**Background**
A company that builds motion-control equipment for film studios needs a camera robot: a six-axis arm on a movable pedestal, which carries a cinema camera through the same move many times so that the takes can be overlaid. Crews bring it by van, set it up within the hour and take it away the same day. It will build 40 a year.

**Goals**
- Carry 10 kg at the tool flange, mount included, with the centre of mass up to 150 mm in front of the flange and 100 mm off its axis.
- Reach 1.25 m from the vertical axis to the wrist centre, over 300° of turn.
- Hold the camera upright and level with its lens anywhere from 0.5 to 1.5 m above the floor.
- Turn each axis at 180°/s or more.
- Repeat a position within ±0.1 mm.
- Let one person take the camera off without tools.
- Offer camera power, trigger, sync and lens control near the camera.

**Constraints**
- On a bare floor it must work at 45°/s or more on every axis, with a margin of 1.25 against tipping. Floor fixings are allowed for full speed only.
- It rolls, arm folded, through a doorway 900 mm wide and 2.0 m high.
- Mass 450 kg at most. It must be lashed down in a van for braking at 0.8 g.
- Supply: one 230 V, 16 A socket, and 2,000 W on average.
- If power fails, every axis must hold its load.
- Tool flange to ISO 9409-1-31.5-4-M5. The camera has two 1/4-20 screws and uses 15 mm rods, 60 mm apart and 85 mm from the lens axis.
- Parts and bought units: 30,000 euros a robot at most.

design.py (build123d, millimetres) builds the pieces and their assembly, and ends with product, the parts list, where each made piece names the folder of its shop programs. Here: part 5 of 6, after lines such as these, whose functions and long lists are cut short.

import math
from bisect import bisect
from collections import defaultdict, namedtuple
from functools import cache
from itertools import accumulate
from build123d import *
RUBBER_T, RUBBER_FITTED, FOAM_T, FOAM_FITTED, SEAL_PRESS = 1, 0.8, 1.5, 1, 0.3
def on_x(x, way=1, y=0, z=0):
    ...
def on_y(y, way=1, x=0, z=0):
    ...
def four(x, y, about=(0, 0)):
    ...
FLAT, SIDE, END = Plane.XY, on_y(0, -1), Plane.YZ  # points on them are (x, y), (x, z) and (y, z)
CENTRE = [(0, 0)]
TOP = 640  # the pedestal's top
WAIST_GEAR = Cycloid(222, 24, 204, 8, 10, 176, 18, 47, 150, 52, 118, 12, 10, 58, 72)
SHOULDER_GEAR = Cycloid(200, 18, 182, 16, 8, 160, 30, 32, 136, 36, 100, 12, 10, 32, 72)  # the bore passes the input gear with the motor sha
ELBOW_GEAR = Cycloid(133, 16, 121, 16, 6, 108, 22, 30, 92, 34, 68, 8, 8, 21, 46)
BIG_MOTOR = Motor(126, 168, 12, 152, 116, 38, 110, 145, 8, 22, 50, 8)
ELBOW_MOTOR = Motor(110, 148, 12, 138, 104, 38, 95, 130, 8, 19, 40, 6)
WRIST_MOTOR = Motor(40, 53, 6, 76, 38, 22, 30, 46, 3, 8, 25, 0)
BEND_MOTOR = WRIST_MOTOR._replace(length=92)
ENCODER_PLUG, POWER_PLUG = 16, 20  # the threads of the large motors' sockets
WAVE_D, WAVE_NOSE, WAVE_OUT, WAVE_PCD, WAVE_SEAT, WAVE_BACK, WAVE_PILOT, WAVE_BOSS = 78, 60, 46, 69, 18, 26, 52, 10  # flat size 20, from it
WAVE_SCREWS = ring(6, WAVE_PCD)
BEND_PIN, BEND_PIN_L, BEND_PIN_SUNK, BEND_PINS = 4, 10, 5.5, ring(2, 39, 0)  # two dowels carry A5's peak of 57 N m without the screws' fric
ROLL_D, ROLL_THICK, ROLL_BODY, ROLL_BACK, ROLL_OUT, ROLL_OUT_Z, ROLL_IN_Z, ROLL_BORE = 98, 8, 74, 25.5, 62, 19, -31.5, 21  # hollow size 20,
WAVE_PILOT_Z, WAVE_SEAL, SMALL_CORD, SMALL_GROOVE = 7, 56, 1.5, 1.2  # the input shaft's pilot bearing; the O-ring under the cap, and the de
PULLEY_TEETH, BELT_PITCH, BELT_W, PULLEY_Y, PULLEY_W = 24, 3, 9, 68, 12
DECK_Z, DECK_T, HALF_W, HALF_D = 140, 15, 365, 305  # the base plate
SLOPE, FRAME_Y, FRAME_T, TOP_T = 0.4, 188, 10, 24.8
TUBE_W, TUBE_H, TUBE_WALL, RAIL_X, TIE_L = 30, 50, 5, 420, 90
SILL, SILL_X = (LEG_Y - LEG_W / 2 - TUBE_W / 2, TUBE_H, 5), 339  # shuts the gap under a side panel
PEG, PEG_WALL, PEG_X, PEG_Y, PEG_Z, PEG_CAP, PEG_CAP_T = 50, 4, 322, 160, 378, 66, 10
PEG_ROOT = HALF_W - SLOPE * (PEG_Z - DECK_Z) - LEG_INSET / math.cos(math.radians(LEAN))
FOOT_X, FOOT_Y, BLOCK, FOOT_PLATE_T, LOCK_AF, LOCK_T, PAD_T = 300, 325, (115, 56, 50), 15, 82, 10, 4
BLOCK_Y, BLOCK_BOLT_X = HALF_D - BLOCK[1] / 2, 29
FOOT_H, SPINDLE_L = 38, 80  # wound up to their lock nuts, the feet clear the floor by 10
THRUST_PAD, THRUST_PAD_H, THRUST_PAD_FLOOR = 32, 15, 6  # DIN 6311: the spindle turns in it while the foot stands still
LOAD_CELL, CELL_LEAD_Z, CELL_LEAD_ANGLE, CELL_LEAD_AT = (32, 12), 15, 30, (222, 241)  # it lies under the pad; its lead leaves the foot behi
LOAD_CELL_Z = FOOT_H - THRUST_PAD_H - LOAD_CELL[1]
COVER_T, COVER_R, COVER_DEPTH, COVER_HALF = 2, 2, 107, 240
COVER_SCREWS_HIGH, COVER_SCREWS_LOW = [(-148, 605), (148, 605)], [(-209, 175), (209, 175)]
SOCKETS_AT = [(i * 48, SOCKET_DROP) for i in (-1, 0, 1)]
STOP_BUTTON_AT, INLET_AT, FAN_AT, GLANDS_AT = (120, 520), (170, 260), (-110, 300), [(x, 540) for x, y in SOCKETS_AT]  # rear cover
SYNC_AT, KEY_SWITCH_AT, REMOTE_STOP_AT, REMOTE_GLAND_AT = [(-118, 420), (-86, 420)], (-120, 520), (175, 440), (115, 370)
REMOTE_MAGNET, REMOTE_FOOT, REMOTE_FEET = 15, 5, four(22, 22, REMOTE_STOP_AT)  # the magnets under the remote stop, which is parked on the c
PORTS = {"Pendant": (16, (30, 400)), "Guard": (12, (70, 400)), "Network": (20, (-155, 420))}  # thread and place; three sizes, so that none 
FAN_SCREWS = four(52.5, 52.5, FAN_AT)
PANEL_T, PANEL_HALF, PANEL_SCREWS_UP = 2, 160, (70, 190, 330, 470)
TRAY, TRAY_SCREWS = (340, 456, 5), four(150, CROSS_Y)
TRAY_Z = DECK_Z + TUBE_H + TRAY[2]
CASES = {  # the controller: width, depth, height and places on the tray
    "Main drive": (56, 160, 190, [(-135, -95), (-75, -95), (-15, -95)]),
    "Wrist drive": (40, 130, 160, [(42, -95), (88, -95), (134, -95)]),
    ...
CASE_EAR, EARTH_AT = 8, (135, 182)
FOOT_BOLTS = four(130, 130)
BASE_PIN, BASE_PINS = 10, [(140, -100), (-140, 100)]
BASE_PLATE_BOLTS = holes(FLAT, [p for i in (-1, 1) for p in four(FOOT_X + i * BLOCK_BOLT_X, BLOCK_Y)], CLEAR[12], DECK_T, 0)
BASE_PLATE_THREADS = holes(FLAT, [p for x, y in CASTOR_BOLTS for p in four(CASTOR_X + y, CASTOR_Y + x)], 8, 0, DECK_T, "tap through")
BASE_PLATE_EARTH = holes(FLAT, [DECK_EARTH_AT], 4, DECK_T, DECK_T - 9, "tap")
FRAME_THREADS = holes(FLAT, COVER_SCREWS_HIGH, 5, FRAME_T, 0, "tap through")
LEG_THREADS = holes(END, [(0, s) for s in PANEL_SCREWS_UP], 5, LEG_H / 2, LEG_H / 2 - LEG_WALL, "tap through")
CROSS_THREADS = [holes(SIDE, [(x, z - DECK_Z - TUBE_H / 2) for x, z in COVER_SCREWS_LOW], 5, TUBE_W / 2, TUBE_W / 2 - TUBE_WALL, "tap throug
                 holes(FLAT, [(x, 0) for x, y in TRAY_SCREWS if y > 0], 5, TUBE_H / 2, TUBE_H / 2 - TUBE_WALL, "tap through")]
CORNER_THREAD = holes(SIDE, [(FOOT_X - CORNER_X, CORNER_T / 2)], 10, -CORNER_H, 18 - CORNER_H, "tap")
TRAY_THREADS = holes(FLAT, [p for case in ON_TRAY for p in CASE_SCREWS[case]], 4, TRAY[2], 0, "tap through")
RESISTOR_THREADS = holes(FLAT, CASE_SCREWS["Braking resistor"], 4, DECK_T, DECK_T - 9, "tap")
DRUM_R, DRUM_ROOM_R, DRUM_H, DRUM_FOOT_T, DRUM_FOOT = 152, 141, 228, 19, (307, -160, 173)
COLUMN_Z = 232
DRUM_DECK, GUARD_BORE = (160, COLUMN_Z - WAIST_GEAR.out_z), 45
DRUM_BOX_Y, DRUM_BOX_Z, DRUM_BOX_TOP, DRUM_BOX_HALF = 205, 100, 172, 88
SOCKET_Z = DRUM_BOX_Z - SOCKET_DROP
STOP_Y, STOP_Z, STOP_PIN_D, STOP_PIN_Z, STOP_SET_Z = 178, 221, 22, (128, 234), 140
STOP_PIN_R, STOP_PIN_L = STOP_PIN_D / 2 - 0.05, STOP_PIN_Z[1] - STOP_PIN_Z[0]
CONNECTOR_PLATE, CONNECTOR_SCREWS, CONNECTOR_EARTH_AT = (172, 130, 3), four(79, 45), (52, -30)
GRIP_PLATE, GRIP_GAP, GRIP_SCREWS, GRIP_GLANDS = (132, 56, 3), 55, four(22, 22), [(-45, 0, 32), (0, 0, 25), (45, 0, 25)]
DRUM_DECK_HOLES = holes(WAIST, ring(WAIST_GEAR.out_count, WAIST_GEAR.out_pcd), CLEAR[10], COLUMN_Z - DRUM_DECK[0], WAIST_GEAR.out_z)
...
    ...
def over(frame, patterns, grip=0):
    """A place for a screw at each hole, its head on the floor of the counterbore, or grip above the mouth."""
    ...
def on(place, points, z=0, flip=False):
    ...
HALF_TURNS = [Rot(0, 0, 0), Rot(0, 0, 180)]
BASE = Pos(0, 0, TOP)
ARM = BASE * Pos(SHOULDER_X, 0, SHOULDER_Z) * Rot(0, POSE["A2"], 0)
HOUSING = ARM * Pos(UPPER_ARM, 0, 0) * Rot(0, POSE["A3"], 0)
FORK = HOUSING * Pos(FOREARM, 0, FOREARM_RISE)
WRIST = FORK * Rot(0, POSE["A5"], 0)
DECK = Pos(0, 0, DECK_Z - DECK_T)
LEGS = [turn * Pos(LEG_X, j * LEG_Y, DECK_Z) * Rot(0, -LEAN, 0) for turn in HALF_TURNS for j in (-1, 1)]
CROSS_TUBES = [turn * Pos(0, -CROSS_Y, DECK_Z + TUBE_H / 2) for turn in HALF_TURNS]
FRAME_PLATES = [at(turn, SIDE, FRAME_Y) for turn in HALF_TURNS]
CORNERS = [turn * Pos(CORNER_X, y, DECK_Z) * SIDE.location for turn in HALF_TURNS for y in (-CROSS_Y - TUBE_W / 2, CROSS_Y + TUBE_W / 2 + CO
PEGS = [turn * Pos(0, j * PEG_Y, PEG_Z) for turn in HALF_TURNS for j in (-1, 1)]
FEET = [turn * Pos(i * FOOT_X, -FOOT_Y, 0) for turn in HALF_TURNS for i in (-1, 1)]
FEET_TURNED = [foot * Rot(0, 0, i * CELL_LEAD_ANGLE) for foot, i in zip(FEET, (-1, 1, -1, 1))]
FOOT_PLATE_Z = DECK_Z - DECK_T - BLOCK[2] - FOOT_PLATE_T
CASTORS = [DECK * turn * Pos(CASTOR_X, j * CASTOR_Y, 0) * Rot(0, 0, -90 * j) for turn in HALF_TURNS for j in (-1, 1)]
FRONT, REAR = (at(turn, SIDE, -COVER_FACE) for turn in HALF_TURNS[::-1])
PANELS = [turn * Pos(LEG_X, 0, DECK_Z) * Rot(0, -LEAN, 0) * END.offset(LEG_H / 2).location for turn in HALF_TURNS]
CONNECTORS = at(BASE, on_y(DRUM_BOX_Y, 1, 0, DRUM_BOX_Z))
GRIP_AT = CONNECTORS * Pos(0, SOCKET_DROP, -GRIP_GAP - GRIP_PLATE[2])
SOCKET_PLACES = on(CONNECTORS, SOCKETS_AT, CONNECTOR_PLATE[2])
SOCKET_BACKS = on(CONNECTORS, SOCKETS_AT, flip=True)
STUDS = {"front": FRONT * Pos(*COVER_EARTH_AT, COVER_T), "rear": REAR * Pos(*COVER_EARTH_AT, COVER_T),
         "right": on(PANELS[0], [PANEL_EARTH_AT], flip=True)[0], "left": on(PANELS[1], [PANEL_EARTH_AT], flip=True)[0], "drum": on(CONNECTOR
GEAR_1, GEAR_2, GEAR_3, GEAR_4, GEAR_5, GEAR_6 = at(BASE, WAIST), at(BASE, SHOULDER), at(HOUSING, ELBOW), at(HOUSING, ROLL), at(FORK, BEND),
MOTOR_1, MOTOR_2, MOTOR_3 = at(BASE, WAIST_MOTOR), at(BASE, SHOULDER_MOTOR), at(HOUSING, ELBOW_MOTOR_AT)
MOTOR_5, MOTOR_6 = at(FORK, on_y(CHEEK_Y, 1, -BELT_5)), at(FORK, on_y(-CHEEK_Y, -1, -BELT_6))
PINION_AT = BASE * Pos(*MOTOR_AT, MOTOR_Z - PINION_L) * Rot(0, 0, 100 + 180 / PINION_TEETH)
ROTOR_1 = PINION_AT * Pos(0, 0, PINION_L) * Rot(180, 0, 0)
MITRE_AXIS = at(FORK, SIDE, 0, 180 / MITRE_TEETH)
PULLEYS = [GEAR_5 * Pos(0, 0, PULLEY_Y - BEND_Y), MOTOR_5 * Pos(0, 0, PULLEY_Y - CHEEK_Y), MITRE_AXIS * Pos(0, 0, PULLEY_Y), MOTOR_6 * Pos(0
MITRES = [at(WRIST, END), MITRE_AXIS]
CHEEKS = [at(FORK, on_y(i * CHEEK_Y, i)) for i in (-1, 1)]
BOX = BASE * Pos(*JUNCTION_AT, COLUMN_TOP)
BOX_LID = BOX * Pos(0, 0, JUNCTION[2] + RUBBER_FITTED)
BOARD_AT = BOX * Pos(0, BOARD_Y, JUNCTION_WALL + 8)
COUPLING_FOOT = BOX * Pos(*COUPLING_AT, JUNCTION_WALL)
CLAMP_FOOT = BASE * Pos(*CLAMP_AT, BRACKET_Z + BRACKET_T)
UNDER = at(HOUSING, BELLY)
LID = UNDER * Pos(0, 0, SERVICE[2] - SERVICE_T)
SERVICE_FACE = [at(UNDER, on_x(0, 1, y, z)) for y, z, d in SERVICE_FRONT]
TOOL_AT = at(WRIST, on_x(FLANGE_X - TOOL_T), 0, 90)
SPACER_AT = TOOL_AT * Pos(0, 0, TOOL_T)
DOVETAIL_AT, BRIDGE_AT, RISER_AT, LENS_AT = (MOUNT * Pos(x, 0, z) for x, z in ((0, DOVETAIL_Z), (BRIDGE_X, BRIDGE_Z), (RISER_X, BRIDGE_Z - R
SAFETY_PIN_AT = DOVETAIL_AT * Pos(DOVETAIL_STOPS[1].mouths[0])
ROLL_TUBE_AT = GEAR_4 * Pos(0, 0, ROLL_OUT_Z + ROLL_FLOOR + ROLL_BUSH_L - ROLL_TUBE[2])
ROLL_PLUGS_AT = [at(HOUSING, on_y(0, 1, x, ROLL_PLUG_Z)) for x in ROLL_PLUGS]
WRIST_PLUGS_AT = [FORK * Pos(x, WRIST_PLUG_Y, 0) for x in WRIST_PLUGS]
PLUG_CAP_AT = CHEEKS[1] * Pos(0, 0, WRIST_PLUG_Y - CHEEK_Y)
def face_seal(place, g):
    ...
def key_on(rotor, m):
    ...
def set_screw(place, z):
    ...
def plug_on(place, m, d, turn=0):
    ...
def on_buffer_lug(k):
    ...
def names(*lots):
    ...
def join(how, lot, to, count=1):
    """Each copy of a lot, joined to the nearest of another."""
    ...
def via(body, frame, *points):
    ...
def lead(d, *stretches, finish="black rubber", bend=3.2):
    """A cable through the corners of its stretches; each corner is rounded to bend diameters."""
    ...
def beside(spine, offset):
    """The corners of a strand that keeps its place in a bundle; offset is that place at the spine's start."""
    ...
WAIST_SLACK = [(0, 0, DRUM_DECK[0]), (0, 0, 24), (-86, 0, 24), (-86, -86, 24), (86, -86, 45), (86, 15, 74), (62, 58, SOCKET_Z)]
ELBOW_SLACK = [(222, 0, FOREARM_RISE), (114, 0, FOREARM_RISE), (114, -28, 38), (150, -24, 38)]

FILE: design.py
FOREARM_SLACK = [(-285, 0, 0), (-256, 0, 0), (-243, 24, -25), (-231, -26, -25), (-219, -26, 27), (-200, 4, 27)]
MOTOR_LEADS = {"A3": (8, -3.7, 0), "A4": (5, 5.2, 0), "A5": (5, 2.6, 4.5), "A6": (5, 2.6, -4.5), "earth": (3, -1.5, -6)}  # diameter and place in the power conduit
SIGNAL_LEADS = {"A3": (5, -2.5, -4), "A4": (4, 3.5, -3), "A5": (4, 4.8, 1.5), "A6": (4, 1.5, 5), "camera": (6, -3.8, 2)}


def riser(d, socket, slot, x, y, *onward, finish="black rubber"):
    """From a socket through its slot in a gland of the grip plate, once round the drum and up through the hollow waist, at x and y."""
    start = [(places[socket][0] + slot[0], back, SOCKET_Z + slot[1]) for places, back in ((SOCKETS_AT, DRUM_BOX_Y - 13), (GRIP_GLANDS, 164), (GRIP_GLANDS, 90))]
    return lead(d, via("frame", BASE, *start, *beside(WAIST_SLACK, (x, y, 0))[::-1]), *onward, finish=finish, bend=34 / d)


def over_the_box(x, y, top, gland, level, *end):
    """The corners from the hollow waist over to a gland in the junction box's lid, down to a level inside it, and on."""
    inside = [Vector(*JUNCTION_AT, COLUMN_TOP) + p for p in ((*LID_GLANDS[gland][:2], top - COLUMN_TOP), (*LID_GLANDS[gland][:2], level), *end)]
    return [(x, y, 300), (x, y, top), *inside]


def into_conduit(side):
    return [(side * CONDUIT_GAP / 2, y, CONDUIT_Z) for y in (-87, -102)]


def at_coupling(end, dx=0, z=CONDUIT_Z - 4):
    """A point just inside the coupling, at the waist's end (1) or the arm's (-1)."""
    return COUPLING_AT[0] + dx, COUPLING_AT[1] + end * (COUPLING[1] / 2 - 4), z


def motor_riser(name, socket, slot):
    """The waist's lead up to the coupling in the junction box, and the arm's lead from there into the power conduit."""
    (d, x, y), finish = MOTOR_LEADS[name], "green plastic" if name == "earth" else "black rubber"
    return [riser(d, socket, slot, 3 + x, y - 5, via("column", BASE, *beside(over_the_box(3, -5, 408, 0, at_coupling(1)[2], at_coupling(1)), (x, y, 0))), finish=finish),
            lead(d, via("column", BOX, *beside([at_coupling(-1, 2, CONDUIT_Z), *into_conduit(1)], (y, 0, x))), finish=finish)]


def to_board(port, *start, level=34):
    """An encoder's lead in the junction box, down into its plug on the position board."""
    x, y = port[0], port[1] + BOARD_Y
    return lead(3, via("column", BOX, *start, (x, y, level), (x, y, JUNCTION_WALL + 14)))


def to_plug(body, lot, k, run, d):
    return via(body, LOTS[lot][k].place, (3.7 * d + run, 0, d / 2 + 5), (3.7 * d, 0, d / 2 + 5))


def outlet(name, power, y, *onward):
    """The diameter of a lead that leaves a conduit in the elbow housing, and its stretch there."""
    (d, up, along), (x, z) = (MOTOR_LEADS if power else SIGNAL_LEADS)[name], OUTLETS[power]
    return d, via("elbow", HOUSING, (x + along, -74, z + up), (x + along, y, z + up), *onward)


def through_roll(k, name, power, y, z, *end):
    """From a conduit through the tube in the forearm roll to a plug under the far cover, and the wrist motor's own lead from there."""
    x, (d, stretch) = WRIST_PLUGS[k], outlet(name, power, -22 if power else -30, *beside(ELBOW_SLACK, (0, y, z))[::-1])
    return [lead(d, stretch, via("forearm", FORK, *beside(FOREARM_SLACK, (0, y, z)), (x, 7 * k, 27), (x, WRIST_PLUG_Y, 27), (x, WRIST_PLUG_Y, PLUG_ENTRY))),
            lead(d, via("forearm", FORK, (x, WRIST_PLUG_Y, -PLUG_ENTRY), (x, WRIST_PLUG_Y, -27), *end))]


if __name__ == "__main__":
    assembly = Compound(children=[
        *put("Base plate", "frame", DECK),  # Base plate
        *put("Leg", "frame", *LEGS),  # Leg
        *put("Frame plate", "frame", *FRAME_PLATES),  # Frame plate
        *put("Top plate", "frame", Pos(0, 0, TOP - TOP_T)),  # Top plate
        *put("Cross tube", "frame", *CROSS_TUBES),  # Cross tube
        *put("Side rail", "frame", *[turn * Pos(RAIL_X - TUBE_W / 2, 0, DECK_Z + TUBE_H / 2) * Rot(0, 0, 90) for turn in HALF_TURNS]),  # Side rail
        *put("Tie", "frame", *[turn * Pos(RAIL_X - TUBE_W - TIE_L, 0, DECK_Z + TUBE_H / 2) for turn in HALF_TURNS]),  # Tie
        *put("Sill", "frame", *[at(turn, END, SILL_X) * Pos(y, DECK_Z, 0) for turn in HALF_TURNS for y in (TUBE_W / 2, -TUBE_W / 2 - SILL[0])]),  # Sill
        *put("Handle", "frame", *[turn * Pos(RAIL_X, 0, DECK_Z + 18) for turn in HALF_TURNS]),  # Handle
        *put("Corner block", "frame", *CORNERS),  # Corner block
        *put("Post", "frame", *[p for corner in CORNERS for p in over(corner, CORNER_THREAD)]),  # Post
        *put("Peg", "frame", *[peg * Pos(PEG_ROOT, 0, 0) for peg in PEGS]),  # Peg
        *put("Peg cap", "frame", *[at(peg, END, PEG_X) for peg in PEGS]),  # Peg cap
        *put("Nut M16", "frame", *[at(peg, on_x(PEG_X, -1)) for peg in PEGS]),  # Nut M16
        *put("Peg washer", "frame", *[at(peg, END, PEG_X + PEG_CAP_T) for peg in PEGS]),  # Peg washer
        *put("Screw M16x30", "frame", *[at(peg, END, PEG_X + PEG_CAP_T + 3) for peg in PEGS], lot="peg screws"),  # Screw M16x30
        *put("Foot block", "frame", *[foot * Pos(0, FOOT_Y - BLOCK_Y, DECK_Z - DECK_T - BLOCK[2] / 2) for foot in FEET]),  # Foot block
        *put("Foot plate", "frame", *[foot * Pos(0, 0, FOOT_PLATE_Z) for foot in FEET]),  # Foot plate
        *put("Block washer", "frame", *over(DECK, BASE_PLATE_BOLTS)),  # Block washer
        *put("Screw M12x35", "frame", *over(DECK, BASE_PLATE_BOLTS, 2.5), lot="block screws"),  # Screw M12x35
        *put("Deck grommet", "frame", *on(DECK, four(*CELL_LEAD_AT))),  # Deck grommet
        *put("Spindle", "frame", *[foot * Pos(0, 0, FOOT_H - THRUST_PAD_H + THRUST_PAD_FLOOR) for foot in FEET]),  # Spindle
        *put("Thrust pad", "foot {}", *[foot * Pos(0, 0, FOOT_H - THRUST_PAD_H) for foot in FEET]),  # Thrust pad
        *put("Lock nut", "frame", *[foot * Pos(0, 0, FOOT_PLATE_Z - LOCK_T) for foot in FEET]),  # Lock nut
        *put("Load cell", "foot {}", *[foot * Pos(0, 0, LOAD_CELL_Z) for foot in FEET]),  # Load cell
        *put("Foot", "foot {}", *FEET_TURNED),  # Foot
        *put("Foot pad", "foot {}", *FEET),  # Foot pad
        *put("Castor fork", "frame", *CASTORS),  # Castor fork
        *put("Castor wheel", "frame", *CASTORS),  # Castor wheel
        *put("Screw M8x16", "frame", *over(DECK, BASE_PLATE_THREADS, 3), lot="castor screws"),  # Screw M8x16
        *put("Earth lug", "frame", *over(DECK, BASE_PLATE_EARTH), lot="deck lug"),  # Earth lug
        *put("Screw M4x8", "frame", *over(DECK, BASE_PLATE_EARTH, 1), lot="deck earth screw"),  # Screw M4x8
        *put("Tray", "frame", Pos(0, 0, TRAY_Z - TRAY[2])),  # Tray
        *put("Screw M5x10", "frame", *on(Pos(), TRAY_SCREWS, TRAY_Z), lot="tray screws"),  # Screw M5x10
        *put("Main drive", "frame", *on(Pos(), CASES["Main drive"][3], TRAY_Z)),  # Main drive
        *put("Wrist drive", "frame", *on(Pos(), CASES["Wrist drive"][3], TRAY_Z)),  # Wrist drive
        *put("Motion computer", "frame", *on(Pos(), CASES["Motion computer"][3], TRAY_Z)),  # Motion computer
        *put("Power supply", "frame", *on(Pos(), CASES["Power supply"][3], TRAY_Z)),  # Power supply
        *put("Hold-up module", "frame", *on(Pos(), CASES["Hold-up module"][3], TRAY_Z)),  # Hold-up module
        *put("Safety unit", "frame", *on(Pos(), CASES["Safety unit"][3], TRAY_Z)),  # Safety unit
        *put("Mains filter", "frame", *on(Pos(), CASES["Mains filter"][3], TRAY_Z)),  # Mains filter
        *put("Braking resistor", "frame", *on(Pos(), CASES["Braking resistor"][3], DECK_Z)),  # Braking resistor
        *put("Screw M4x10", "frame", *over(DECK, RESISTOR_THREADS, 3), lot="resistor screws"),  # Screw M4x10
        *put("Screw M4x8", "frame", *over(Pos(0, 0, TRAY_Z - TRAY[2]), TRAY_THREADS, 3), lot="case screws"),  # Screw M4x8
        *put("Earth lug", "frame", *on(Pos(), [EARTH_AT], TRAY_Z), lot="tray lug"),  # Earth lug
        *put("Screw M4x6", "frame", *on(Pos(), [EARTH_AT], TRAY_Z + 1), lot="earth screw"),  # Screw M4x6
        *put("Side panel", "frame", *PANELS),  # Side panel
        *put("Button screw M5x8", "frame", *[p for leg in LEGS for p in over(leg, LEG_THREADS, PANEL_T)], lot="panel screws"),  # Button screw M5x8
        *put("Long standoff", "frame", *[p for plate in FRAME_PLATES for p in over(plate, FRAME_THREADS)]),  # Long standoff
        *put("Short standoff", "frame", *[p for tube in CROSS_TUBES for p in over(tube, CROSS_THREADS[0])]),  # Short standoff
        *put("Front cover", "frame", FRONT),  # Front cover
        *put("Rear cover", "frame", REAR),  # Rear cover
        *put("Button screw M5x10", "frame", *[p for cover in (FRONT, REAR) for p in on(cover, COVER_SCREWS_HIGH + COVER_SCREWS_LOW, flip=True)], lot="cover screws"),  # Button screw M5x10
        *put("Fan", "frame", *on(REAR, [FAN_AT], COVER_T)),  # Fan
        *put("Mains inlet", "frame", *on(REAR, [INLET_AT], COVER_T)),  # Mains inlet
        *put("Button screw M4x8", "frame", *on(REAR, FAN_SCREWS + [(INLET_AT[0] + i * 21, INLET_AT[1]) for i in (-1, 1)], flip=True), lot="fan screws"),  # Button screw M4x8
        *put("Earth stud", "frame", *STUDS.values()),  # Earth stud
        *put("Earth lug", "frame", *[stud * Pos(0, 0, 1) for stud in STUDS.values()], lot="stud lugs"),  # Earth lug
        *put("Nut M4", "frame", *[stud * Pos(0, 0, 2) for stud in STUDS.values()]),  # Nut M4
        *put("Pendant socket", "frame", *on(REAR, [PORTS["Pendant"][1]], flip=True), lot="control sockets"),  # Pendant socket
        *put("Guard socket", "frame", *on(REAR, [PORTS["Guard"][1]], flip=True), lot="control sockets"),  # Guard socket
        *put("Network socket", "frame", *on(REAR, [PORTS["Network"][1]], flip=True), lot="control sockets"),  # Network socket
        *put("Cable gland M16", "frame", *on(REAR, [REMOTE_GLAND_AT], flip=True), lot="control sockets"),  # Cable gland M16
        *put("Remote stop magnet", "frame", *on(REAR, REMOTE_FEET, flip=True)),  # Remote stop magnet
        *put("Remote stop", "frame", REAR * Pos(*REMOTE_STOP_AT, -REMOTE_FOOT) * Rot(0, 180, 0)),  # Remote stop
        *put("Sync socket", "frame", *on(REAR, SYNC_AT, flip=True)),  # Sync socket
        *put("Panel nut M12", "frame", *on(REAR, [PORTS["Guard"][1], *SYNC_AT], COVER_T), lot="control socket nuts"),  # Panel nut M12
        *put("Panel nut M16", "frame", *on(REAR, [PORTS["Pendant"][1], REMOTE_GLAND_AT], COVER_T), lot="control socket nuts"),  # Panel nut M16
        *put("Panel nut M20", "frame", *on(REAR, [PORTS["Network"][1]], COVER_T), lot="control socket nuts"),  # Panel nut M20
        *put("Emergency stop", "frame", *on(REAR, [STOP_BUTTON_AT], flip=True)),  # Emergency stop
        *put("Key switch", "frame", *on(REAR, [KEY_SWITCH_AT], flip=True)),  # Key switch
        *put("Panel nut M22", "frame", *on(REAR, [STOP_BUTTON_AT, KEY_SWITCH_AT], COVER_T)),  # Panel nut M22
        *put("Cable gland M32", "frame", *on(REAR, GLANDS_AT, flip=True), lot="cover glands"),  # Cable gland M32
        *put("Panel nut M32", "frame", *on(REAR, GLANDS_AT, COVER_T), lot="cover gland nuts"),  # Panel nut M32
        *put("Waist drum", "frame", BASE),  # Waist drum
        *put("Base dowel", "frame", *on(BASE, BASE_PINS, -16)),  # Base dowel
        *put("Foot washer", "frame", *on(BASE, FOOT_BOLTS, DRUM_FOOT_T)),  # Foot washer
        *put("Screw M16x45", "frame", *on(BASE, FOOT_BOLTS, DRUM_FOOT_T + 3), lot="foot bolts"),  # Screw M16x45
        *put("Connector plate", "frame", CONNECTORS),  # Connector plate
        *put("Screw M5x12", "frame", *over(BASE, DRUM_PLATE_THREADS, CONNECTOR_PLATE[2]), lot="connector screws"),  # Screw M5x12
        *put("Harness socket", "frame", SOCKET_PLACES[0], lot="harness sockets"),  # Harness socket
        *put("Signal socket", "frame", SOCKET_PLACES[1], lot="harness sockets"),  # Signal socket
        *put("Wrist harness socket", "frame", SOCKET_PLACES[2], lot="harness sockets"),  # Wrist harness socket
        *put("Panel nut M32", "frame", SOCKET_BACKS[0], lot="harness socket nuts"),  # Panel nut M32
        *put("Panel nut M27", "frame", SOCKET_BACKS[1], lot="harness socket nuts"),  # Panel nut M27
        *put("Panel nut M23", "frame", SOCKET_BACKS[2], lot="harness socket nuts"),  # Panel nut M23
        *put("Harness plug", "frame", SOCKET_PLACES[0], lot="harness plugs"),  # Harness plug
        *put("Signal plug", "frame", SOCKET_PLACES[1], lot="harness plugs"),  # Signal plug
        *put("Wrist harness plug", "frame", SOCKET_PLACES[2], lot="harness plugs"),  # Wrist harness plug
        *put("Grip standoff", "frame", *on(GRIP_AT, GRIP_SCREWS, GRIP_PLATE[2])),  # Grip standoff
        *put("Screw M5x10", "frame", *on(GRIP_AT, GRIP_SCREWS, GRIP_PLATE[2] + GRIP_GAP + CONNECTOR_PLATE[2]), lot="grip standoff screws"),  # Screw M5x10
        *put("Grip plate", "frame", GRIP_AT),  # Grip plate
        *put("Screw M5x10", "frame", *on(GRIP_AT, GRIP_SCREWS, flip=True), lot="grip plate screws"),  # Screw M5x10
        *put("Cable gland M32", "frame", *on(GRIP_AT, GRIP_GLANDS[:1], flip=True), lot="grip glands"),  # Cable gland M32
        *put("Cable gland M25", "frame", *on(GRIP_AT, GRIP_GLANDS[1:], flip=True), lot="grip glands"),  # Cable gland M25
        *put("Panel nut M32", "frame", *on(GRIP_AT, GRIP_GLANDS[:1], GRIP_PLATE[2]), lot="grip gland nuts"),  # Panel nut M32
        *put("Panel nut M25", "frame", *on(GRIP_AT, GRIP_GLANDS[1:], GRIP_PLATE[2]), lot="grip gland nuts"),  # Panel nut M25
        *put("Hose nipple", "frame", *over(BASE, DRUM_OIL_THREAD)),  # Hose nipple
        *put("Drain fitting", "frame", *over(BASE, DRUM_PLUG)),  # Drain fitting
        *put("Stop pin", "frame", BASE * Pos(0, STOP_Y, STOP_PIN_Z[0])),  # Stop pin

        *put("Set screw M6x12", "frame", at(BASE, on_y(STOP_Y + STOP_PIN_R + 12, 1, 0, STOP_SET_Z))),  # Set screw M6x12
        *put("Waist buffer", "frame", BASE * Pos(0, STOP_Y, STOP_PIN_Z[1])),  # Waist buffer
        *put("Guard tube", "frame", BASE * Pos(0, 0, DRUM_DECK[0])),  # Guard tube
        *put("Guard tube seal", "frame", BASE * Pos(0, 0, DRUM_DECK[0] + sum(GUARD_GROOVE[1:]) / 2)),  # Guard tube seal
        *put("Guard bush", "frame", BASE * Pos(0, 0, DRUM_DECK[0] + GUARD[-1][1]), *on(BASE, CENTRE, DRUM_DECK[0] + GUARD[0][1], flip=True)),  # Guard bush
        *put("Screw M5x16", "frame", *over(BASE, DRUM_GUARD_THREADS, 6), lot="guard screws"),  # Screw M5x16
        *put("Waist reducer carrier", "frame", GEAR_1, lot="waist reducer"),  # Waist reducer carrier
        *put("Large carrier seal", "frame", face_seal(GEAR_1, WAIST_GEAR), lot="waist carrier seal"),  # Large carrier seal
        *put("Screw M10x40", "frame", *over(BASE, DRUM_DECK_HOLES), lot="waist carrier screws"),  # Screw M10x40
        *put("Column", "column", BASE),  # Column
        *put("Waist reducer case", "column", GEAR_1, lot="waist reducer"),  # Waist reducer case
        *put("Waist centre gear", "waist input", BASE * Pos(0, 0, COLUMN_Z) * Rot(0, 0, 100) * Rot(180, 0, 0), lot="waist reducer"),  # Waist centre gear
        *put("Waist reducer seal", "column", GEAR_1 * Pos(0, 0, -6.7)),  # Waist reducer seal
        *put("Screw M10x40", "column", *over(BASE, COLUMN_CASE_THREADS, WAIST_GEAR.thick), lot="waist case screws"),  # Screw M10x40
        *put("Waist seal", "column", BASE * Pos(0, 0, 290)),  # Waist seal
        *put("Main motor frame", "column", MOTOR_1, lot="waist motor"),  # Main motor frame
        *put("Main motor stator", "column", MOTOR_1, lot="waist motor"),  # Main motor stator
        *put("Main motor brake", "column", MOTOR_1, lot="waist motor"),  # Main motor brake
        *put("Main motor encoder", "column", MOTOR_1, lot="waist motor"),  # Main motor encoder
        *put("Main motor rotor", "waist rotor", ROTOR_1, lot="waist motor"),  # Main motor rotor
        *put("Main motor seal", "column", MOTOR_1 * Pos(0, 0, -1), lot="waist motor seal"),  # Main motor seal
        *put("Key", "waist rotor", key_on(ROTOR_1, BIG_MOTOR), lot="waist key"),  # Key
        *put("Waist pinion", "waist rotor", PINION_AT),  # Waist pinion
        *put("End washer", "waist rotor", ROTOR_1 * Pos(0, 0, PINION_L)),  # End washer
        *put("Screw M8x35", "waist rotor", ROTOR_1 * Pos(0, 0, PINION_L + 3), lot="pinion screw"),  # Screw M8x35
        *put("Screw M8x25", "column", *over(BASE, COLUMN_MOTOR_THREADS, BIG_MOTOR.flange), lot="waist motor screws"),  # Screw M8x25
        *put("Shoulder reducer case", "column", GEAR_2, lot="shoulder reducer"),  # Shoulder reducer case
        *put("Shoulder reducer carrier", "upper arm", at(ARM, ARM_SHOULDER), lot="shoulder reducer"),  # Shoulder reducer carrier
        *put("Shoulder input gear", "shoulder rotor", MOTOR_2 * Pos(0, 0, -BARREL_Y), lot="shoulder reducer"),  # Shoulder input gear
        *put("Shoulder reducer seal", "column", GEAR_2 * Pos(0, 0, -6.7)),  # Shoulder reducer seal
        *put("Screw M8x35", "column", *over(BASE, SHOULDER_CASE_THREADS, SHOULDER_GEAR.thick), lot="shoulder case screws"),  # Screw M8x35
        *put("Main motor frame", "column", MOTOR_2, lot="shoulder motor"),  # Main motor frame
        *put("Main motor stator", "column", MOTOR_2, lot="shoulder motor"),  # Main motor stator
        *put("Main motor brake", "column", MOTOR_2, lot="shoulder motor"),  # Main motor brake
        *put("Main motor encoder", "column", MOTOR_2, lot="shoulder motor"),  # Main motor encoder
        *put("Main motor rotor", "shoulder rotor", MOTOR_2, lot="shoulder motor"),  # Main motor rotor
        *put("Main motor seal", "column", MOTOR_2 * Pos(0, 0, -1), lot="shoulder motor seal"),  # Main motor seal
        *put("Key", "shoulder rotor", key_on(MOTOR_2, BIG_MOTOR), lot="shoulder key"),  # Key
        *put("Screw M8x25", "column", *over(BASE, SHOULDER_MOTOR_THREADS, BIG_MOTOR.flange), lot="shoulder motor screws"),  # Screw M8x25
        *put("Screw M8x65", "shoulder rotor", GEAR_2 * Pos(0, 0, SHOULDER_GEAR.out_z - 16), lot="shoulder end screw"),  # Screw M8x65
        *put("Motor plug", "column", plug_on(MOTOR_1, BIG_MOTOR, POWER_PLUG), plug_on(MOTOR_2, BIG_MOTOR, POWER_PLUG, 90), lot="column plugs"),  # Motor plug
        *put("Encoder plug", "column", plug_on(MOTOR_1, BIG_MOTOR, ENCODER_PLUG), plug_on(MOTOR_2, BIG_MOTOR, ENCODER_PLUG, 90), lot="column plugs"),  # Encoder plug
        *put("Oil plug", "column", *over(BASE, COLUMN_PLUGS), lot="column oil plugs"),  # Oil plug
        *put("Button screw M10x12", "column", *over(BASE, COLUMN_POINT_THREAD), lot="column point screw"),  # Button screw M10x12
        *put("Junction box", "column", BOX),  # Junction box
        *put("Screw M5x12", "column", *over(BOX, JUNCTION_HOLES), lot="junction screws"),  # Screw M5x12
        *put("Board standoff", "column", *on(BOARD_AT, BOARD_SCREWS, -8)),  # Board standoff
        *put("Position board", "column", BOARD_AT),  # Position board
        *put("Screw M3x6", "column", *on(BOARD_AT, BOARD_SCREWS, BOARD[2]), lot="board screws"),  # Screw M3x6
        *put("Earth lug", "column", *over(BOX, JUNCTION_EARTH_HOLE), lot="junction lug"),  # Earth lug
        *put("Screw M4x12", "column", *over(BOX, JUNCTION_EARTH_HOLE, 1), lot="junction earth screw"),  # Screw M4x12
        *put("Lead coupling", "column", COUPLING_FOOT),  # Lead coupling
        *put("Screw M3x6", "column", *on(COUPLING_FOOT, COUPLING_SCREWS, COUPLING_FLANGE), lot="coupling screws"),  # Screw M3x6
        *put("Conduit plug", "column", *over(BOX, JUNCTION_CONDUITS[0]), lot="junction connectors"),  # Conduit plug
        *put("Power conduit plug", "column", *over(BOX, JUNCTION_CONDUITS[1]), lot="junction connectors"),  # Power conduit plug
        *put("Cable gland M16", "column", *over(BOX, JUNCTION_LEADS), lot="junction glands"),  # Cable gland M16
        *put("Junction gasket", "column", BOX * Pos(0, 0, JUNCTION[2])),  # Junction gasket
        *put("Junction lid", "column", BOX_LID),  # Junction lid
        *put("Cable gland M25", "column", *on(BOX_LID, LID_GLANDS[:1], LID_T), lot="lid glands"),  # Cable gland M25
        *put("Cable gland M16", "column", *on(BOX_LID, LID_GLANDS[1:], LID_T), lot="lid glands"),  # Cable gland M16
        *put("Panel nut M25", "column", *on(BOX_LID, LID_GLANDS[:1], flip=True), lot="lid gland nuts"),  # Panel nut M25
        *put("Panel nut M16", "column", *on(BOX_LID, LID_GLANDS[1:], flip=True), lot="lid gland nuts"),  # Panel nut M16
        *put("Screw M3x10", "column", *on(BOX_LID, LID_SCREWS, LID_T), lot="junction lid screws"),  # Screw M3x10
        *put("Conduit bracket", "column", BASE * Pos(0, 0, BRACKET_Z)),  # Conduit bracket
        *put("Screw M5x12", "column", *on(BASE, BRACKET_SCREWS, BRACKET_Z + BRACKET_T), lot="bracket screws"),  # Screw M5x12
        *put("Conduit clamp", "column", CLAMP_FOOT, lot="lower clamp"),  # Conduit clamp
        *put("Conduit clamp", "column", CLAMP_FOOT * Pos(0, 0, 2 * CLAMP[2]) * Rot(0, 180, 0), lot="upper clamp"),  # Conduit clamp
        *put("Screw M5x30", "column", *on(CLAMP_FOOT, CLAMP_SCREWS, 2 * CLAMP[2] - CLAMP_SUNK), lot="clamp screws"),  # Screw M5x30
        *put("Upper arm", "upper arm", ARM),  # Upper arm
        *put("Screw M10x35", "upper arm", *over(ARM, ARM_SHOULDER_HOLES), lot="shoulder carrier screws"),  # Screw M10x35
        *put("Large carrier seal", "upper arm", face_seal(at(ARM, ARM_SHOULDER), SHOULDER_GEAR), lot="shoulder carrier seal"),  # Large carrier seal
        *put("Small carrier seal", "upper arm", face_seal(at(ARM, ARM_ELBOW), ELBOW_GEAR)),  # Small carrier seal
        *put("Shoulder cap", "upper arm", at(ARM, SIDE, ARM_FLOORS[0] - 7)),  # Shoulder cap
        *put("Buffer", "upper arm", *on_buffer_lug(0), lot="arm buffers"),  # Buffer
        *put("Elbow buffer", "upper arm", *on_buffer_lug(1), lot="arm buffers"),  # Elbow buffer
        *put("Elbow reducer carrier", "upper arm", at(ARM, ARM_ELBOW), lot="elbow reducer"),  # Elbow reducer carrier
        *put("Screw M8x30", "upper arm", *over(ARM, ARM_ELBOW_HOLES), lot="elbow carrier screws"),  # Screw M8x30
        *put("Elbow cap", "upper arm", at(ARM, ARM_ELBOW, ARM_FLOORS[1] - 62 - 7)),  # Elbow cap
        *put("Elbow housing", "elbow", HOUSING),  # Elbow housing
        *put("Elbow reducer case", "elbow", GEAR_3, lot="elbow reducer"),  # Elbow reducer case
        *put("Elbow input gear", "elbow rotor", MOTOR_3 * Pos(0, 0, 120), lot="elbow reducer"),  # Elbow input gear
        *put("Elbow reducer seal", "elbow", GEAR_3 * Pos(0, 0, -6.7)),  # Elbow reducer seal
        *put("Screw M6x30", "elbow", *over(HOUSING, ELBOW_CASE_THREADS, ELBOW_GEAR.thick), lot="elbow case screws"),  # Screw M6x30
        *put("Elbow motor frame", "elbow", MOTOR_3, lot="elbow motor"),  # Elbow motor frame
        *put("Elbow motor stator", "elbow", MOTOR_3, lot="elbow motor"),  # Elbow motor stator
        *put("Elbow motor brake", "elbow", MOTOR_3, lot="elbow motor"),  # Elbow motor brake
        *put("Elbow motor encoder", "elbow", MOTOR_3, lot="elbow motor"),  # Elbow motor encoder
        *put("Elbow motor rotor", "elbow rotor", MOTOR_3, lot="elbow motor"),  # Elbow motor rotor
        *put("Elbow motor seal", "elbow", MOTOR_3 * Pos(0, 0, -1)),  # Elbow motor seal
        *put("Key", "elbow rotor", key_on(MOTOR_3, ELBOW_MOTOR), lot="elbow key"),  # Key
        *put("Screw M8x30", "elbow", *over(HOUSING, ELBOW_MOTOR_THREADS, ELBOW_MOTOR.flange), lot="elbow motor screws"),  # Screw M8x30
        *put("Screw M6x110", "elbow rotor", GEAR_3 * Pos(0, 0, ELBOW_GEAR.out_z - 16), lot="elbow end screw"),  # Screw M6x110
        *put("Motor plug", "elbow", plug_on(MOTOR_3, ELBOW_MOTOR, POWER_PLUG), lot="elbow plugs"),  # Motor plug
        *put("Encoder plug", "elbow", plug_on(MOTOR_3, ELBOW_MOTOR, ENCODER_PLUG), lot="elbow plugs"),  # Encoder plug
        *put("Conduit plug", "elbow", *over(HOUSING, ELBOW_CONDUITS[0]), lot="elbow connectors"),  # Conduit plug
        *put("Power conduit plug", "elbow", *over(HOUSING, ELBOW_CONDUITS[1]), lot="elbow connectors"),  # Power conduit plug
        *put("Cable gland M16", "elbow", *over(HOUSING, ELBOW_LEADS), lot="elbow glands"),  # Cable gland M16
        *put("Stop sleeve", "elbow", *over(HOUSING, ELBOW_STOP_THREAD)),  # Stop sleeve
        *put("Screw M10x30", "elbow", *over(HOUSING, ELBOW_STOP_THREAD, STOP_SLEEVE[-1][1]), lot="stop screw"),  # Screw M10x30
        *put("Oil plug", "elbow", *over(HOUSING, [ELBOW_PLUG, *ELBOW_OIL_THREADS]), lot="elbow oil plugs"),  # Oil plug
        *put("Button screw M5x8", "elbow", *over(HOUSING, ELBOW_POINT_THREADS[0]), lot="elbow point screws"),  # Button screw M5x8
        *put("Button screw M6x8", "elbow", *over(HOUSING, ELBOW_POINT_THREADS[1]), lot="elbow point screws"),  # Button screw M6x8
        *put("Earth lug", "elbow", *over(HOUSING, ELBOW_EARTH_THREAD), lot="elbow lug"),  # Earth lug
        *put("Screw M4x8", "elbow", *over(HOUSING, ELBOW_EARTH_THREAD, 1), lot="elbow earth screw"),  # Screw M4x8
        *put("Hatch gasket", "elbow", HOUSING * Pos(HATCH_X, 0, HATCH_Z)),  # Hatch gasket
        *put("Hatch", "elbow", HOUSING * Pos(HATCH_X, 0, HATCH_Z + RUBBER_FITTED)),  # Hatch
        *put("Button screw M4x10", "elbow", *over(HOUSING, ELBOW_HATCH_THREADS, HATCH[2] + RUBBER_FITTED), lot="hatch screws"),  # Button screw M4x10
        *put("Service box", "elbow", UNDER),  # Service box
        *put("Screw M5x10", "elbow", *on(UNDER, BELLY_SCREWS, SERVICE_T), lot="service screws"),  # Screw M5x10
        *put("Grommet", "elbow", *on(UNDER, [BELLY_LEAD])),  # Grommet
        *put("Service standoff", "elbow", *on(UNDER, SERVICE_POSTS, SERVICE_T)),  # Service standoff
        *put("Button screw M4x8", "elbow", *on(UNDER, SERVICE_POSTS, flip=True), lot="standoff screws"),  # Button screw M4x8
        *put("Toggle switch", "elbow", SERVICE_FACE[0]),  # Toggle switch
        *put("Panel nut M6", "elbow", SERVICE_FACE[0]),  # Panel nut M6
        *put("Camera socket", "elbow", *SERVICE_FACE[1:]),  # Camera socket
        *put("Panel nut M12", "elbow", *[p for face in SERVICE_FACE[1:] for p in on(face, CENTRE, -SERVICE_T, flip=True)], lot="camera socket nuts"),  # Panel nut M12
        *put("Service lid", "elbow", LID),  # Service lid
        *put("Socket block", "elbow", LID * Pos(BLOCK_SCREWS[0][0], 0, SERVICE_T)),  # Socket block
        *put("Camera converter", "elbow", *on(LID, CONVERTER_SCREWS[:1], flip=True)),  # Camera converter
        *put("Button screw M4x8", "elbow", *on(LID, BLOCK_SCREWS, flip=True), *on(LID, CONVERTER_SCREWS, SERVICE_T), lot="lid part screws"),  # Button screw M4x8
        *put("Button screw M4x8", "elbow", *on(LID, SERVICE_POSTS, SERVICE_T), lot="service lid screws"),  # Button screw M4x8
        *put("Roll reducer case", "elbow", GEAR_4, lot="roll reducer"),  # Roll reducer case
        *put("Roll flexspline", "forearm", GEAR_4, lot="roll reducer"),  # Roll flexspline
        *put("Roll wave generator", "roll rotor", GEAR_4, lot="roll reducer"),  # Roll wave generator
        *put("Screw M4x25", "elbow", *over(HOUSING, ELBOW_ROLL_THREADS, CAN_FLANGE + ROLL_THICK), lot="roll case screws"),  # Screw M4x25
        *put("Rotor shaft", "roll rotor", GEAR_4 * Pos(0, 0, ROLL_IN_Z)),  # Rotor shaft
        *put("Screw M3x10", "roll rotor", *over(GEAR_4, ROLL_IN_THREADS, 5), lot="rotor shaft screws"),  # Screw M3x10
        *put("Motor can", "elbow", GEAR_4),  # Motor can
        *put("Lead bush", "elbow", *over(GEAR_4, CAN_LEAD_HOLE, -6.3)),  # Lead bush
        *put("Lead plug", "elbow", ROLL_PLUGS_AT[0], lot="roll lead plugs"),  # Lead plug
        *put("Encoder lead plug", "elbow", ROLL_PLUGS_AT[1], lot="roll lead plugs"),  # Encoder lead plug
        *put("Roll stator", "elbow", GEAR_4 * Pos(0, 0, -57)),  # Roll stator
        *put("Roll rotor", "roll rotor", GEAR_4 * Pos(0, 0, -57)),  # Roll rotor
        *put("Rotor spacer", "roll rotor", GEAR_4 * Pos(0, 0, ROLL_BEARING_Z + 7)),  # Rotor spacer
        *put("Wave spring", "elbow", GEAR_4 * Pos(0, 0, ROLL_BEARING_Z + 7)),  # Wave spring
        *put("Bearing 6808 outer ring", "elbow", GEAR_4 * Pos(0, 0, ROLL_BEARING_Z), lot="roll bearing"),  # Bearing 6808 outer ring
        *put("Bearing 6808 inner ring", "roll rotor", GEAR_4 * Pos(0, 0, ROLL_BEARING_Z), lot="roll bearing"),  # Bearing 6808 inner ring
        *put("Roll brake", "elbow", GEAR_4 * Pos(0, 0, -80), lot="roll brake"),  # Roll brake
        *put("Roll brake disc", "roll rotor", GEAR_4 * Pos(0, 0, -80), lot="roll brake"),  # Roll brake disc
        *put("Roll encoder ring", "roll rotor", GEAR_4 * Pos(0, 0, -80), lot="roll encoder"),  # Roll encoder ring
        *put("Roll encoder reader", "elbow", GEAR_4 * Pos(0, 0, -80), lot="roll encoder"),  # Roll encoder reader
        *put("Ring nut", "roll rotor", GEAR_4 * Pos(0, 0, -118)),  # Ring nut
        *put("Screw M3x25", "elbow", *on(GEAR_4, BRAKE_SCREWS[1:3], -100, flip=True), lot="brake screws"),  # Screw M3x25
        *put("Screw M3x35", "elbow", *on(GEAR_4, BRAKE_SCREWS[::3], -110, flip=True), lot="reader screws"),  # Screw M3x35
        *put("Roll flange", "forearm", GEAR_4 * Pos(0, 0, ROLL_OUT_Z)),  # Roll flange
        *put("Screw M4x20", "forearm", *over(GEAR_4, ROLL_OUT_THREADS, ROLL_FLOOR), lot="roll flange screws"),  # Screw M4x20
        *put("Roll tube", "forearm", ROLL_TUBE_AT),  # Roll tube
        *put("Roll bush", "forearm", *on(ROLL_TUBE_AT, CENTRE, flip=True), *on(ROLL_TUBE_AT, CENTRE, ROLL_TUBE[2])),  # Roll bush
        *put("Forearm", "forearm", FORK),  # Forearm
        *put("Sunk screw M5x20", "forearm", *over(FORK, FOREARM_SPIGOT_HOLES, -1.7), lot="spigot screws"),  # Sunk screw M5x20
        *put("Screw M5x16", "forearm", *over(FORK, FOREARM_STOP, 10), lot="gauge screw"),  # Screw M5x16
        *put("Nut M5", "forearm", *over(FORK, FOREARM_STOP), lot="gauge nut"),  # Nut M5
        *put("Wrist body", "wrist", WRIST),  # Wrist body
        *put("Grease nipple", "wrist", *over(WRIST, GREASE_THREADS[0])),  # Grease nipple
        *put("Button screw M6x8", "wrist", *over(WRIST, GREASE_THREADS[1]), lot="grease screw"),  # Button screw M6x8
        *put("Bend reducer case", "forearm", GEAR_5, lot="bend reducer"),  # Bend reducer case
        *put("Bend flexspline", "wrist", at(WRIST, BEND), lot="bend reducer"),  # Bend flexspline
        *put("Bend wave generator", "bend input", GEAR_5),  # Bend wave generator
        *put("Screw M4x12", "wrist", *over(WRIST, WRIST_BEND_HOLES), lot="bend output screws"),  # Screw M4x12
        *put("Bend dowel", "wrist", *on(at(WRIST, BEND), BEND_PINS, BEND_PIN_SUNK, flip=True)),  # Bend dowel
        *put("Input cap", "forearm", GEAR_5 * Pos(0, 0, WAVE_BACK), lot="bend cap"),  # Input cap
        *put("Bearing 686 outer ring", "wrist", GEAR_5 * Pos(0, 0, WAVE_PILOT_Z), lot="bend outer rings"),  # Bearing 686 outer ring
        *put("Bearing 686 inner ring", "bend input", GEAR_5 * Pos(0, 0, WAVE_PILOT_Z), lot="bend inner rings"),  # Bearing 686 inner ring
        *put("Bearing 608 outer ring", "forearm", GEAR_5 * Pos(0, 0, WAVE_BACK + INPUT_BEARING_Z), lot="bend outer rings"),  # Bearing 608 outer ring
        *put("Bearing 608 inner ring", "bend input", GEAR_5 * Pos(0, 0, WAVE_BACK + INPUT_BEARING_Z), lot="bend inner rings"),  # Bearing 608 inner ring
        *put("Input seal", "forearm", GEAR_5 * Pos(0, 0, WAVE_BACK + INPUT_SEAL_Z), lot="bend lip seal"),  # Input seal
        *put("Circlip", "forearm", GEAR_5 * Pos(0, 0, WAVE_BACK + INPUT_CLIP_Z), lot="bend circlip"),  # Circlip
        *put("Wave case seal", "forearm", GEAR_5 * Pos(0, 0, WAVE_BACK - SMALL_GROOVE / 2), lot="bend case seal"),  # Wave case seal
        *put("Input shaft", "bend input", GEAR_5, lot="bend shaft"),  # Input shaft
        *put("Screw M4x18", "forearm", *on(GEAR_5, WAVE_SCREWS, WAVE_BACK + CAP_T), lot="bend case screws"),  # Screw M4x18
        *put("Trunnion", "forearm", at(FORK, SIDE)),  # Trunnion
        *put("Screw M4x12", "forearm", *over(at(FORK, SIDE), TRUNNION_HOLES), lot="trunnion screws"),  # Screw M4x12
        *put("Bearing 6807 outer ring", "wrist", at(FORK, SIDE, WRIST_BEARING_Y), lot="wrist bearing"),  # Bearing 6807 outer ring
        *put("Bearing 6807 inner ring", "forearm", at(FORK, SIDE, WRIST_BEARING_Y), lot="wrist bearing"),  # Bearing 6807 inner ring
        *put("Wrist seal", "wrist", at(FORK, SIDE, WRIST_SEAL_Y)),  # Wrist seal
        *put("Bearing 688 outer ring", "forearm", *[at(FORK, SIDE, z) for z in TRUNNION_BEARINGS], lot="trunnion outer rings"),  # Bearing 688 outer ring
        *put("Bearing 688 inner ring", "mitre shaft", *[at(FORK, SIDE, z) for z in TRUNNION_BEARINGS], lot="trunnion inner rings"),  # Bearing 688 inner ring
        *put("Mitre seal", "forearm", at(FORK, SIDE, TRUNNION_SEAL_Y)),  # Mitre seal
        *put("Mitre shaft", "mitre shaft", MITRE_AXIS),  # Mitre shaft
        *put("Mitre gear", "flange input", MITRES[0], lot="driven mitre"),  # Mitre gear
        *put("Mitre gear", "mitre shaft", MITRES[1], lot="driving mitre"),  # Mitre gear
        *put("Set screw M4x5", "flange input", set_screw(MITRES[0], 25), lot="driven mitre screw"),  # Set screw M4x5
        *put("Set screw M4x5", "mitre shaft", set_screw(MITRES[1], 25), lot="driving mitre screw"),  # Set screw M4x5
        *put("Input cap", "wrist", GEAR_6 * Pos(0, 0, WAVE_BACK), lot="flange cap"),  # Input cap
        *put("Bearing 686 outer ring", "flange", GEAR_6 * Pos(0, 0, WAVE_PILOT_Z), lot="flange outer rings"),  # Bearing 686 outer ring
        *put("Bearing 686 inner ring", "flange input", GEAR_6 * Pos(0, 0, WAVE_PILOT_Z), lot="flange inner rings"),  # Bearing 686 inner ring
        *put("Bearing 608 outer ring", "wrist", GEAR_6 * Pos(0, 0, WAVE_BACK + INPUT_BEARING_Z), lot="flange outer rings"),  # Bearing 608 outer ring
        *put("Bearing 608 inner ring", "flange input", GEAR_6 * Pos(0, 0, WAVE_BACK + INPUT_BEARING_Z), lot="flange inner rings"),  # Bearing 608 inner ring
        *put("Input seal", "wrist", GEAR_6 * Pos(0, 0, WAVE_BACK + INPUT_SEAL_Z), lot="flange lip seal"),  # Input seal
        *put("Circlip", "wrist", GEAR_6 * Pos(0, 0, WAVE_BACK + INPUT_CLIP_Z), lot="flange circlip"),  # Circlip
        *put("Mitre shim", "flange input", GEAR_6 * Pos(0, 0, WAVE_BACK + INPUT_CLIP_Z)),  # Mitre shim
        *put("Wave case seal", "wrist", GEAR_6 * Pos(0, 0, WAVE_BACK - SMALL_GROOVE / 2), lot="flange case seal"),  # Wave case seal
        *put("Wrist face seal", "wrist", at(WRIST, END, WRIST_FACE - SMALL_GROOVE / 2)),  # Wrist face seal
        *put("Input shaft", "flange input", GEAR_6, lot="flange shaft"),  # Input shaft
        *put("Flange reducer case", "wrist", GEAR_6, lot="flange reducer"),  # Flange reducer case
        *put("Flange flexspline", "flange", GEAR_6, lot="flange reducer"),  # Flange flexspline
        *put("Flange wave generator", "flange input", GEAR_6),  # Flange wave generator
        *put("Screw M4x40", "wrist", *on(GEAR_6, WAVE_SCREWS, -2, flip=True), lot="flange case screws"),  # Screw M4x40
        *put("Motor plate", "forearm", MOTOR_5, lot="bend plate"),  # Motor plate
        *put("Motor plate", "forearm", MOTOR_6, lot="flange plate"),  # Motor plate
        *put("Bend motor frame", "forearm", MOTOR_5, lot="bend motor"),  # Bend motor frame
        *put("Bend motor rotor", "bend rotor", MOTOR_5, lot="bend motor"),  # Bend motor rotor
        *put("Wrist motor frame", "forearm", MOTOR_6, lot="flange motor"),  # Wrist motor frame
        *put("Wrist motor rotor", "flange rotor", MOTOR_6, lot="flange motor"),  # Wrist motor rotor
        *put("Screw M3x10", "forearm", *over(MOTOR_5, motor_threads(BEND_MOTOR), MOTOR_PLATE[2]), lot="bend motor screws"),  # Screw M3x10
        *put("Screw M3x10", "forearm", *over(MOTOR_6, motor_threads(WRIST_MOTOR), MOTOR_PLATE[2]), lot="flange motor screws"),  # Screw M3x10
        *put("Screw M4x12", "forearm", *over(FORK, FOREARM_PLATE_THREADS, MOTOR_PLATE[2]), lot="motor plate screws"),  # Screw M4x12
        *put("Lead plug", "forearm", *WRIST_PLUGS_AT[::2], lot="wrist lead plugs"),  # Lead plug
        *put("Encoder lead plug", "forearm", *WRIST_PLUGS_AT[1::2], lot="wrist lead plugs"),  # Encoder lead plug
        *put("Plug holder", "forearm", CHEEKS[1]),  # Plug holder
        *put("Plug cap", "forearm", PLUG_CAP_AT),  # Plug cap
        *put("Screw M3x20", "forearm", *on(PLUG_CAP_AT, HOLDER_CAP_SCREWS, HOLDER_CAP_T), lot="plug cap screws"),  # Screw M3x20
        *put("Nut M3", "forearm", *on(CHEEKS[1], HOLDER_CAP_SCREWS, flip=True)),  # Nut M3
        *put("Screw M3x12", "forearm", *over(FORK, FOREARM_HOLDER_THREADS, HOLDER_EAR_T), lot="plug holder screws"),  # Screw M3x12
        *put("Flanged pulley", "bend input", PULLEYS[0]),  # Flanged pulley
        *put("Plain pulley", "bend rotor", PULLEYS[1]),  # Plain pulley
        *put("Flanged pulley", "mitre shaft", PULLEYS[2]),  # Flanged pulley
        *put("Plain pulley", "flange rotor", PULLEYS[3]),  # Plain pulley
        *put("Set screw M4x5", "bend input", set_screw(PULLEYS[0], PULLEY_W / 2), lot="pulley screws"),  # Set screw M4x5
        *put("Set screw M4x5", "bend rotor", set_screw(PULLEYS[1], PULLEY_W / 2), lot="pulley screws"),  # Set screw M4x5
        *put("Set screw M4x5", "mitre shaft", set_screw(PULLEYS[2], PULLEY_W / 2), lot="pulley screws"),  # Set screw M4x5
        *put("Set screw M4x5", "flange rotor", set_screw(PULLEYS[3], PULLEY_W / 2), lot="pulley screws"),  # Set screw M4x5
        *put("Bend belt", "forearm", PULLEYS[0]),  # Bend belt
        *put("Flange belt", "forearm", at(FORK, SIDE, PULLEY_Y)),  # Flange belt
        *put("Cover gasket", "forearm", *CHEEKS),  # Cover gasket
        *put("Wrist cover", "forearm", *[cheek * Pos(0, 0, FOAM_FITTED) for cheek in CHEEKS]),  # Wrist cover
        *put("Screw M3x20", "forearm", *over(FORK, FOREARM_COVER_THREADS, COVER_GRIP), lot="wrist cover screws"),  # Screw M3x20
        *put("Tool flange", "flange", TOOL_AT),  # Tool flange

        *put("Screw M3x12", "flange", *over(TOOL_AT, TOOL_FLANGE_HOLES), lot="tool flange screws"),  # Screw M3x12
        *put("Dowel", "flange", *on(TOOL_AT, TOOL_PIN)),  # Dowel
        *put("Camera spacer", "flange", SPACER_AT),  # Camera spacer
        *put("Screw M5x30", "flange", *over(SPACER_AT, SPACER_HOLES), lot="spacer screws"),  # Screw M5x30
        *put("Dovetail plate", "flange", DOVETAIL_AT),  # Dovetail plate
        *put("Sunk screw M5x20", "flange", *over(DOVETAIL_AT, DOVETAIL_HOLES, -0.2), lot="dovetail screws"),  # Sunk screw M5x20
        *put("Screw M4x8", "flange", *over(DOVETAIL_AT, DOVETAIL_STOPS[0]), lot="slide stop"),  # Screw M4x8
        *put("Safety pin body", "flange", SAFETY_PIN_AT, lot="safety pin"),  # Safety pin body
        *put("Safety pin", "safety pin", SAFETY_PIN_AT, lot="safety pin"),  # Safety pin
        *put("Rod bridge", "camera", BRIDGE_AT),  # Rod bridge
        *put("Rod", "camera", *[BRIDGE_AT * Pos(2 - BRIDGE_X, i * ROD_GAP / 2, ROD_Z) for i in (-1, 1)]),  # Rod
        *put("Rod plug", "camera", *[at(BRIDGE_AT, on_x(2 - BRIDGE_X + i * ROD_L / 2, i, j * ROD_GAP / 2, ROD_Z)) for i in (-1, 1) for j in (-1, 1)]),  # Rod plug
        *put("Rod thumb screw", "camera", *over(BRIDGE_AT, BRIDGE_ROD_THREADS, (ROD_GAP + ROD - BRIDGE[1]) / 2 + 10)),  # Rod thumb screw
        *put("Clamp jaw", "camera", BRIDGE_AT),  # Clamp jaw
        *put("Slide thumb screw", "camera", *over(BRIDGE_AT, JAW_HOLES)),  # Slide thumb screw
        *put("Camera riser", "camera", RISER_AT),  # Camera riser
        *put("Rod thumb screw", "camera", *over(RISER_AT, RISER_POINT)),  # Rod thumb screw
        *put("Screw M5x30", "camera", *over(BRIDGE_AT, BRIDGE_HOLES), lot="riser screws"),  # Screw M5x30
        *put("Camera", "camera", RISER_AT, lot="camera"),  # Camera
        *put("Lens mount", "camera", at(LENS_AT, END), lot="camera"),  # Lens mount
        *put("Lens", "camera", LENS_AT, lot="camera"),  # Lens
        *put("Lens glass", "camera", LENS_AT, lot="camera"),  # Lens glass
        *put("Camera screw", "camera", *over(RISER_AT, RISER_HOLES)),  # Camera screw
    ])

    ACROSS = on_y(0).location
    INNER, OUTER = (CLAMP_AT[1] + i * CONDUIT_GAP / 2 for i in (1, -1))
    CLAMP_Z = BRACKET_Z + BRACKET_T + CLAMP[2]
    product = {
        "name": "Six-axis camera robot on a pedestal",
        "yearly": 40,
        "pieces": {name: PIECES[name][1] for name in COUNT},
        "bodies": dict(BODIES),
        # Screws are class 10.9 or better and, like the posts, are set with thread locker. Glue between metals is retaining compound, or in a thread the locker.
        "joins": [
            *join("weld", "Leg", "Base plate"), *join("weld", "Leg", "Top plate"), *join("weld", "Leg", "Frame plate"), *join("weld", "Frame plate", "Base plate"), *join("weld", "Frame plate", "Top plate"),
            *join("weld", "Cross tube", "Base plate"), *join("weld", "Side rail", "Cross tube", 2), *join("weld", "Tie", "Side rail"), *join("weld", "Tie", "Base plate"), *join("weld", "Handle", "Side rail"),
            *join("weld", "Sill", "Base plate"), *join("weld", "Corner block", "Base plate"), *join("weld", "Peg", "Leg"), *join("weld", "Peg cap", "Peg"), *join("weld", "Foot plate", "Foot block"), *join("weld", "Nut M16", "Peg cap"),
            *[[sheet, name, "weld"] for name, sheet in zip(names("Earth stud"), names("Front cover", "Rear cover", "Side panel", "Connector plate"))],
            *join("glue", "Foot pad", "Foot"), *join("glue", "Load cell", "Foot"), *join("glue", "Thrust pad", "Load cell"), *join("glue", "Waist buffer", "Stop pin"), *join("glue", "Remote stop magnet", "Remote stop"), *join("magnet", "Remote stop magnet", "Rear cover"),
            *join("press", "Base dowel", "Top plate"), *join("press", "Rod plug", "Rod"), *join("press", "Lead bush", "Motor can"),
            *join("press", "Waist seal", "Column"), *join("press", "Shoulder cap", "Upper arm"), *join("press", "Elbow cap", "Upper arm"),
            *join("glue", "Roll stator", "Motor can"), *join("glue", "Roll rotor", "Rotor shaft"), *join("glue", "Roll tube", "Roll flange"), *join("press", "Roll bush", "Roll tube"), *join("press", "Guard bush", "Guard tube"),
            *[[names(f"{axis.lower()} outer rings")[0], f"{axis} flexspline-1", "press"] for axis in ("Bend", "Flange")], *join("glue", "bend cap", "bend outer rings"), *join("glue", "flange cap", "flange outer rings"),
            *join("snap", "bend circlip", "bend cap"), *join("snap", "flange circlip", "flange cap"), *[[pin, "Bend flexspline-1", "press"] for pin in names("Bend dowel")],
            ["Bearing 608 inner ring-1", "Input shaft-1", "glue"], ["Bearing 608 inner ring-2", "Input shaft-2", "glue"], *join("press", "bend lip seal", "bend cap"), *join("press", "flange lip seal", "flange cap"),
            ["Bend wave generator-1", "Input shaft-1", "glue"], ["Flange wave generator-1", "Input shaft-2", "glue"],
            *join("press", "trunnion outer rings", "Trunnion"), *join("glue", "trunnion inner rings", "Mitre shaft"), *join("press", "Mitre seal", "Trunnion"),
            *join("glue", "Ring nut", "Rotor shaft"), ["Safety pin body-1", "Dovetail plate-1", "glue"],
            ["Bearing 6807 outer ring-1", "Wrist body-1", "glue"], *join("press", "Wrist seal", "Wrist body"), *join("press", "Dowel", "Tool flange")],
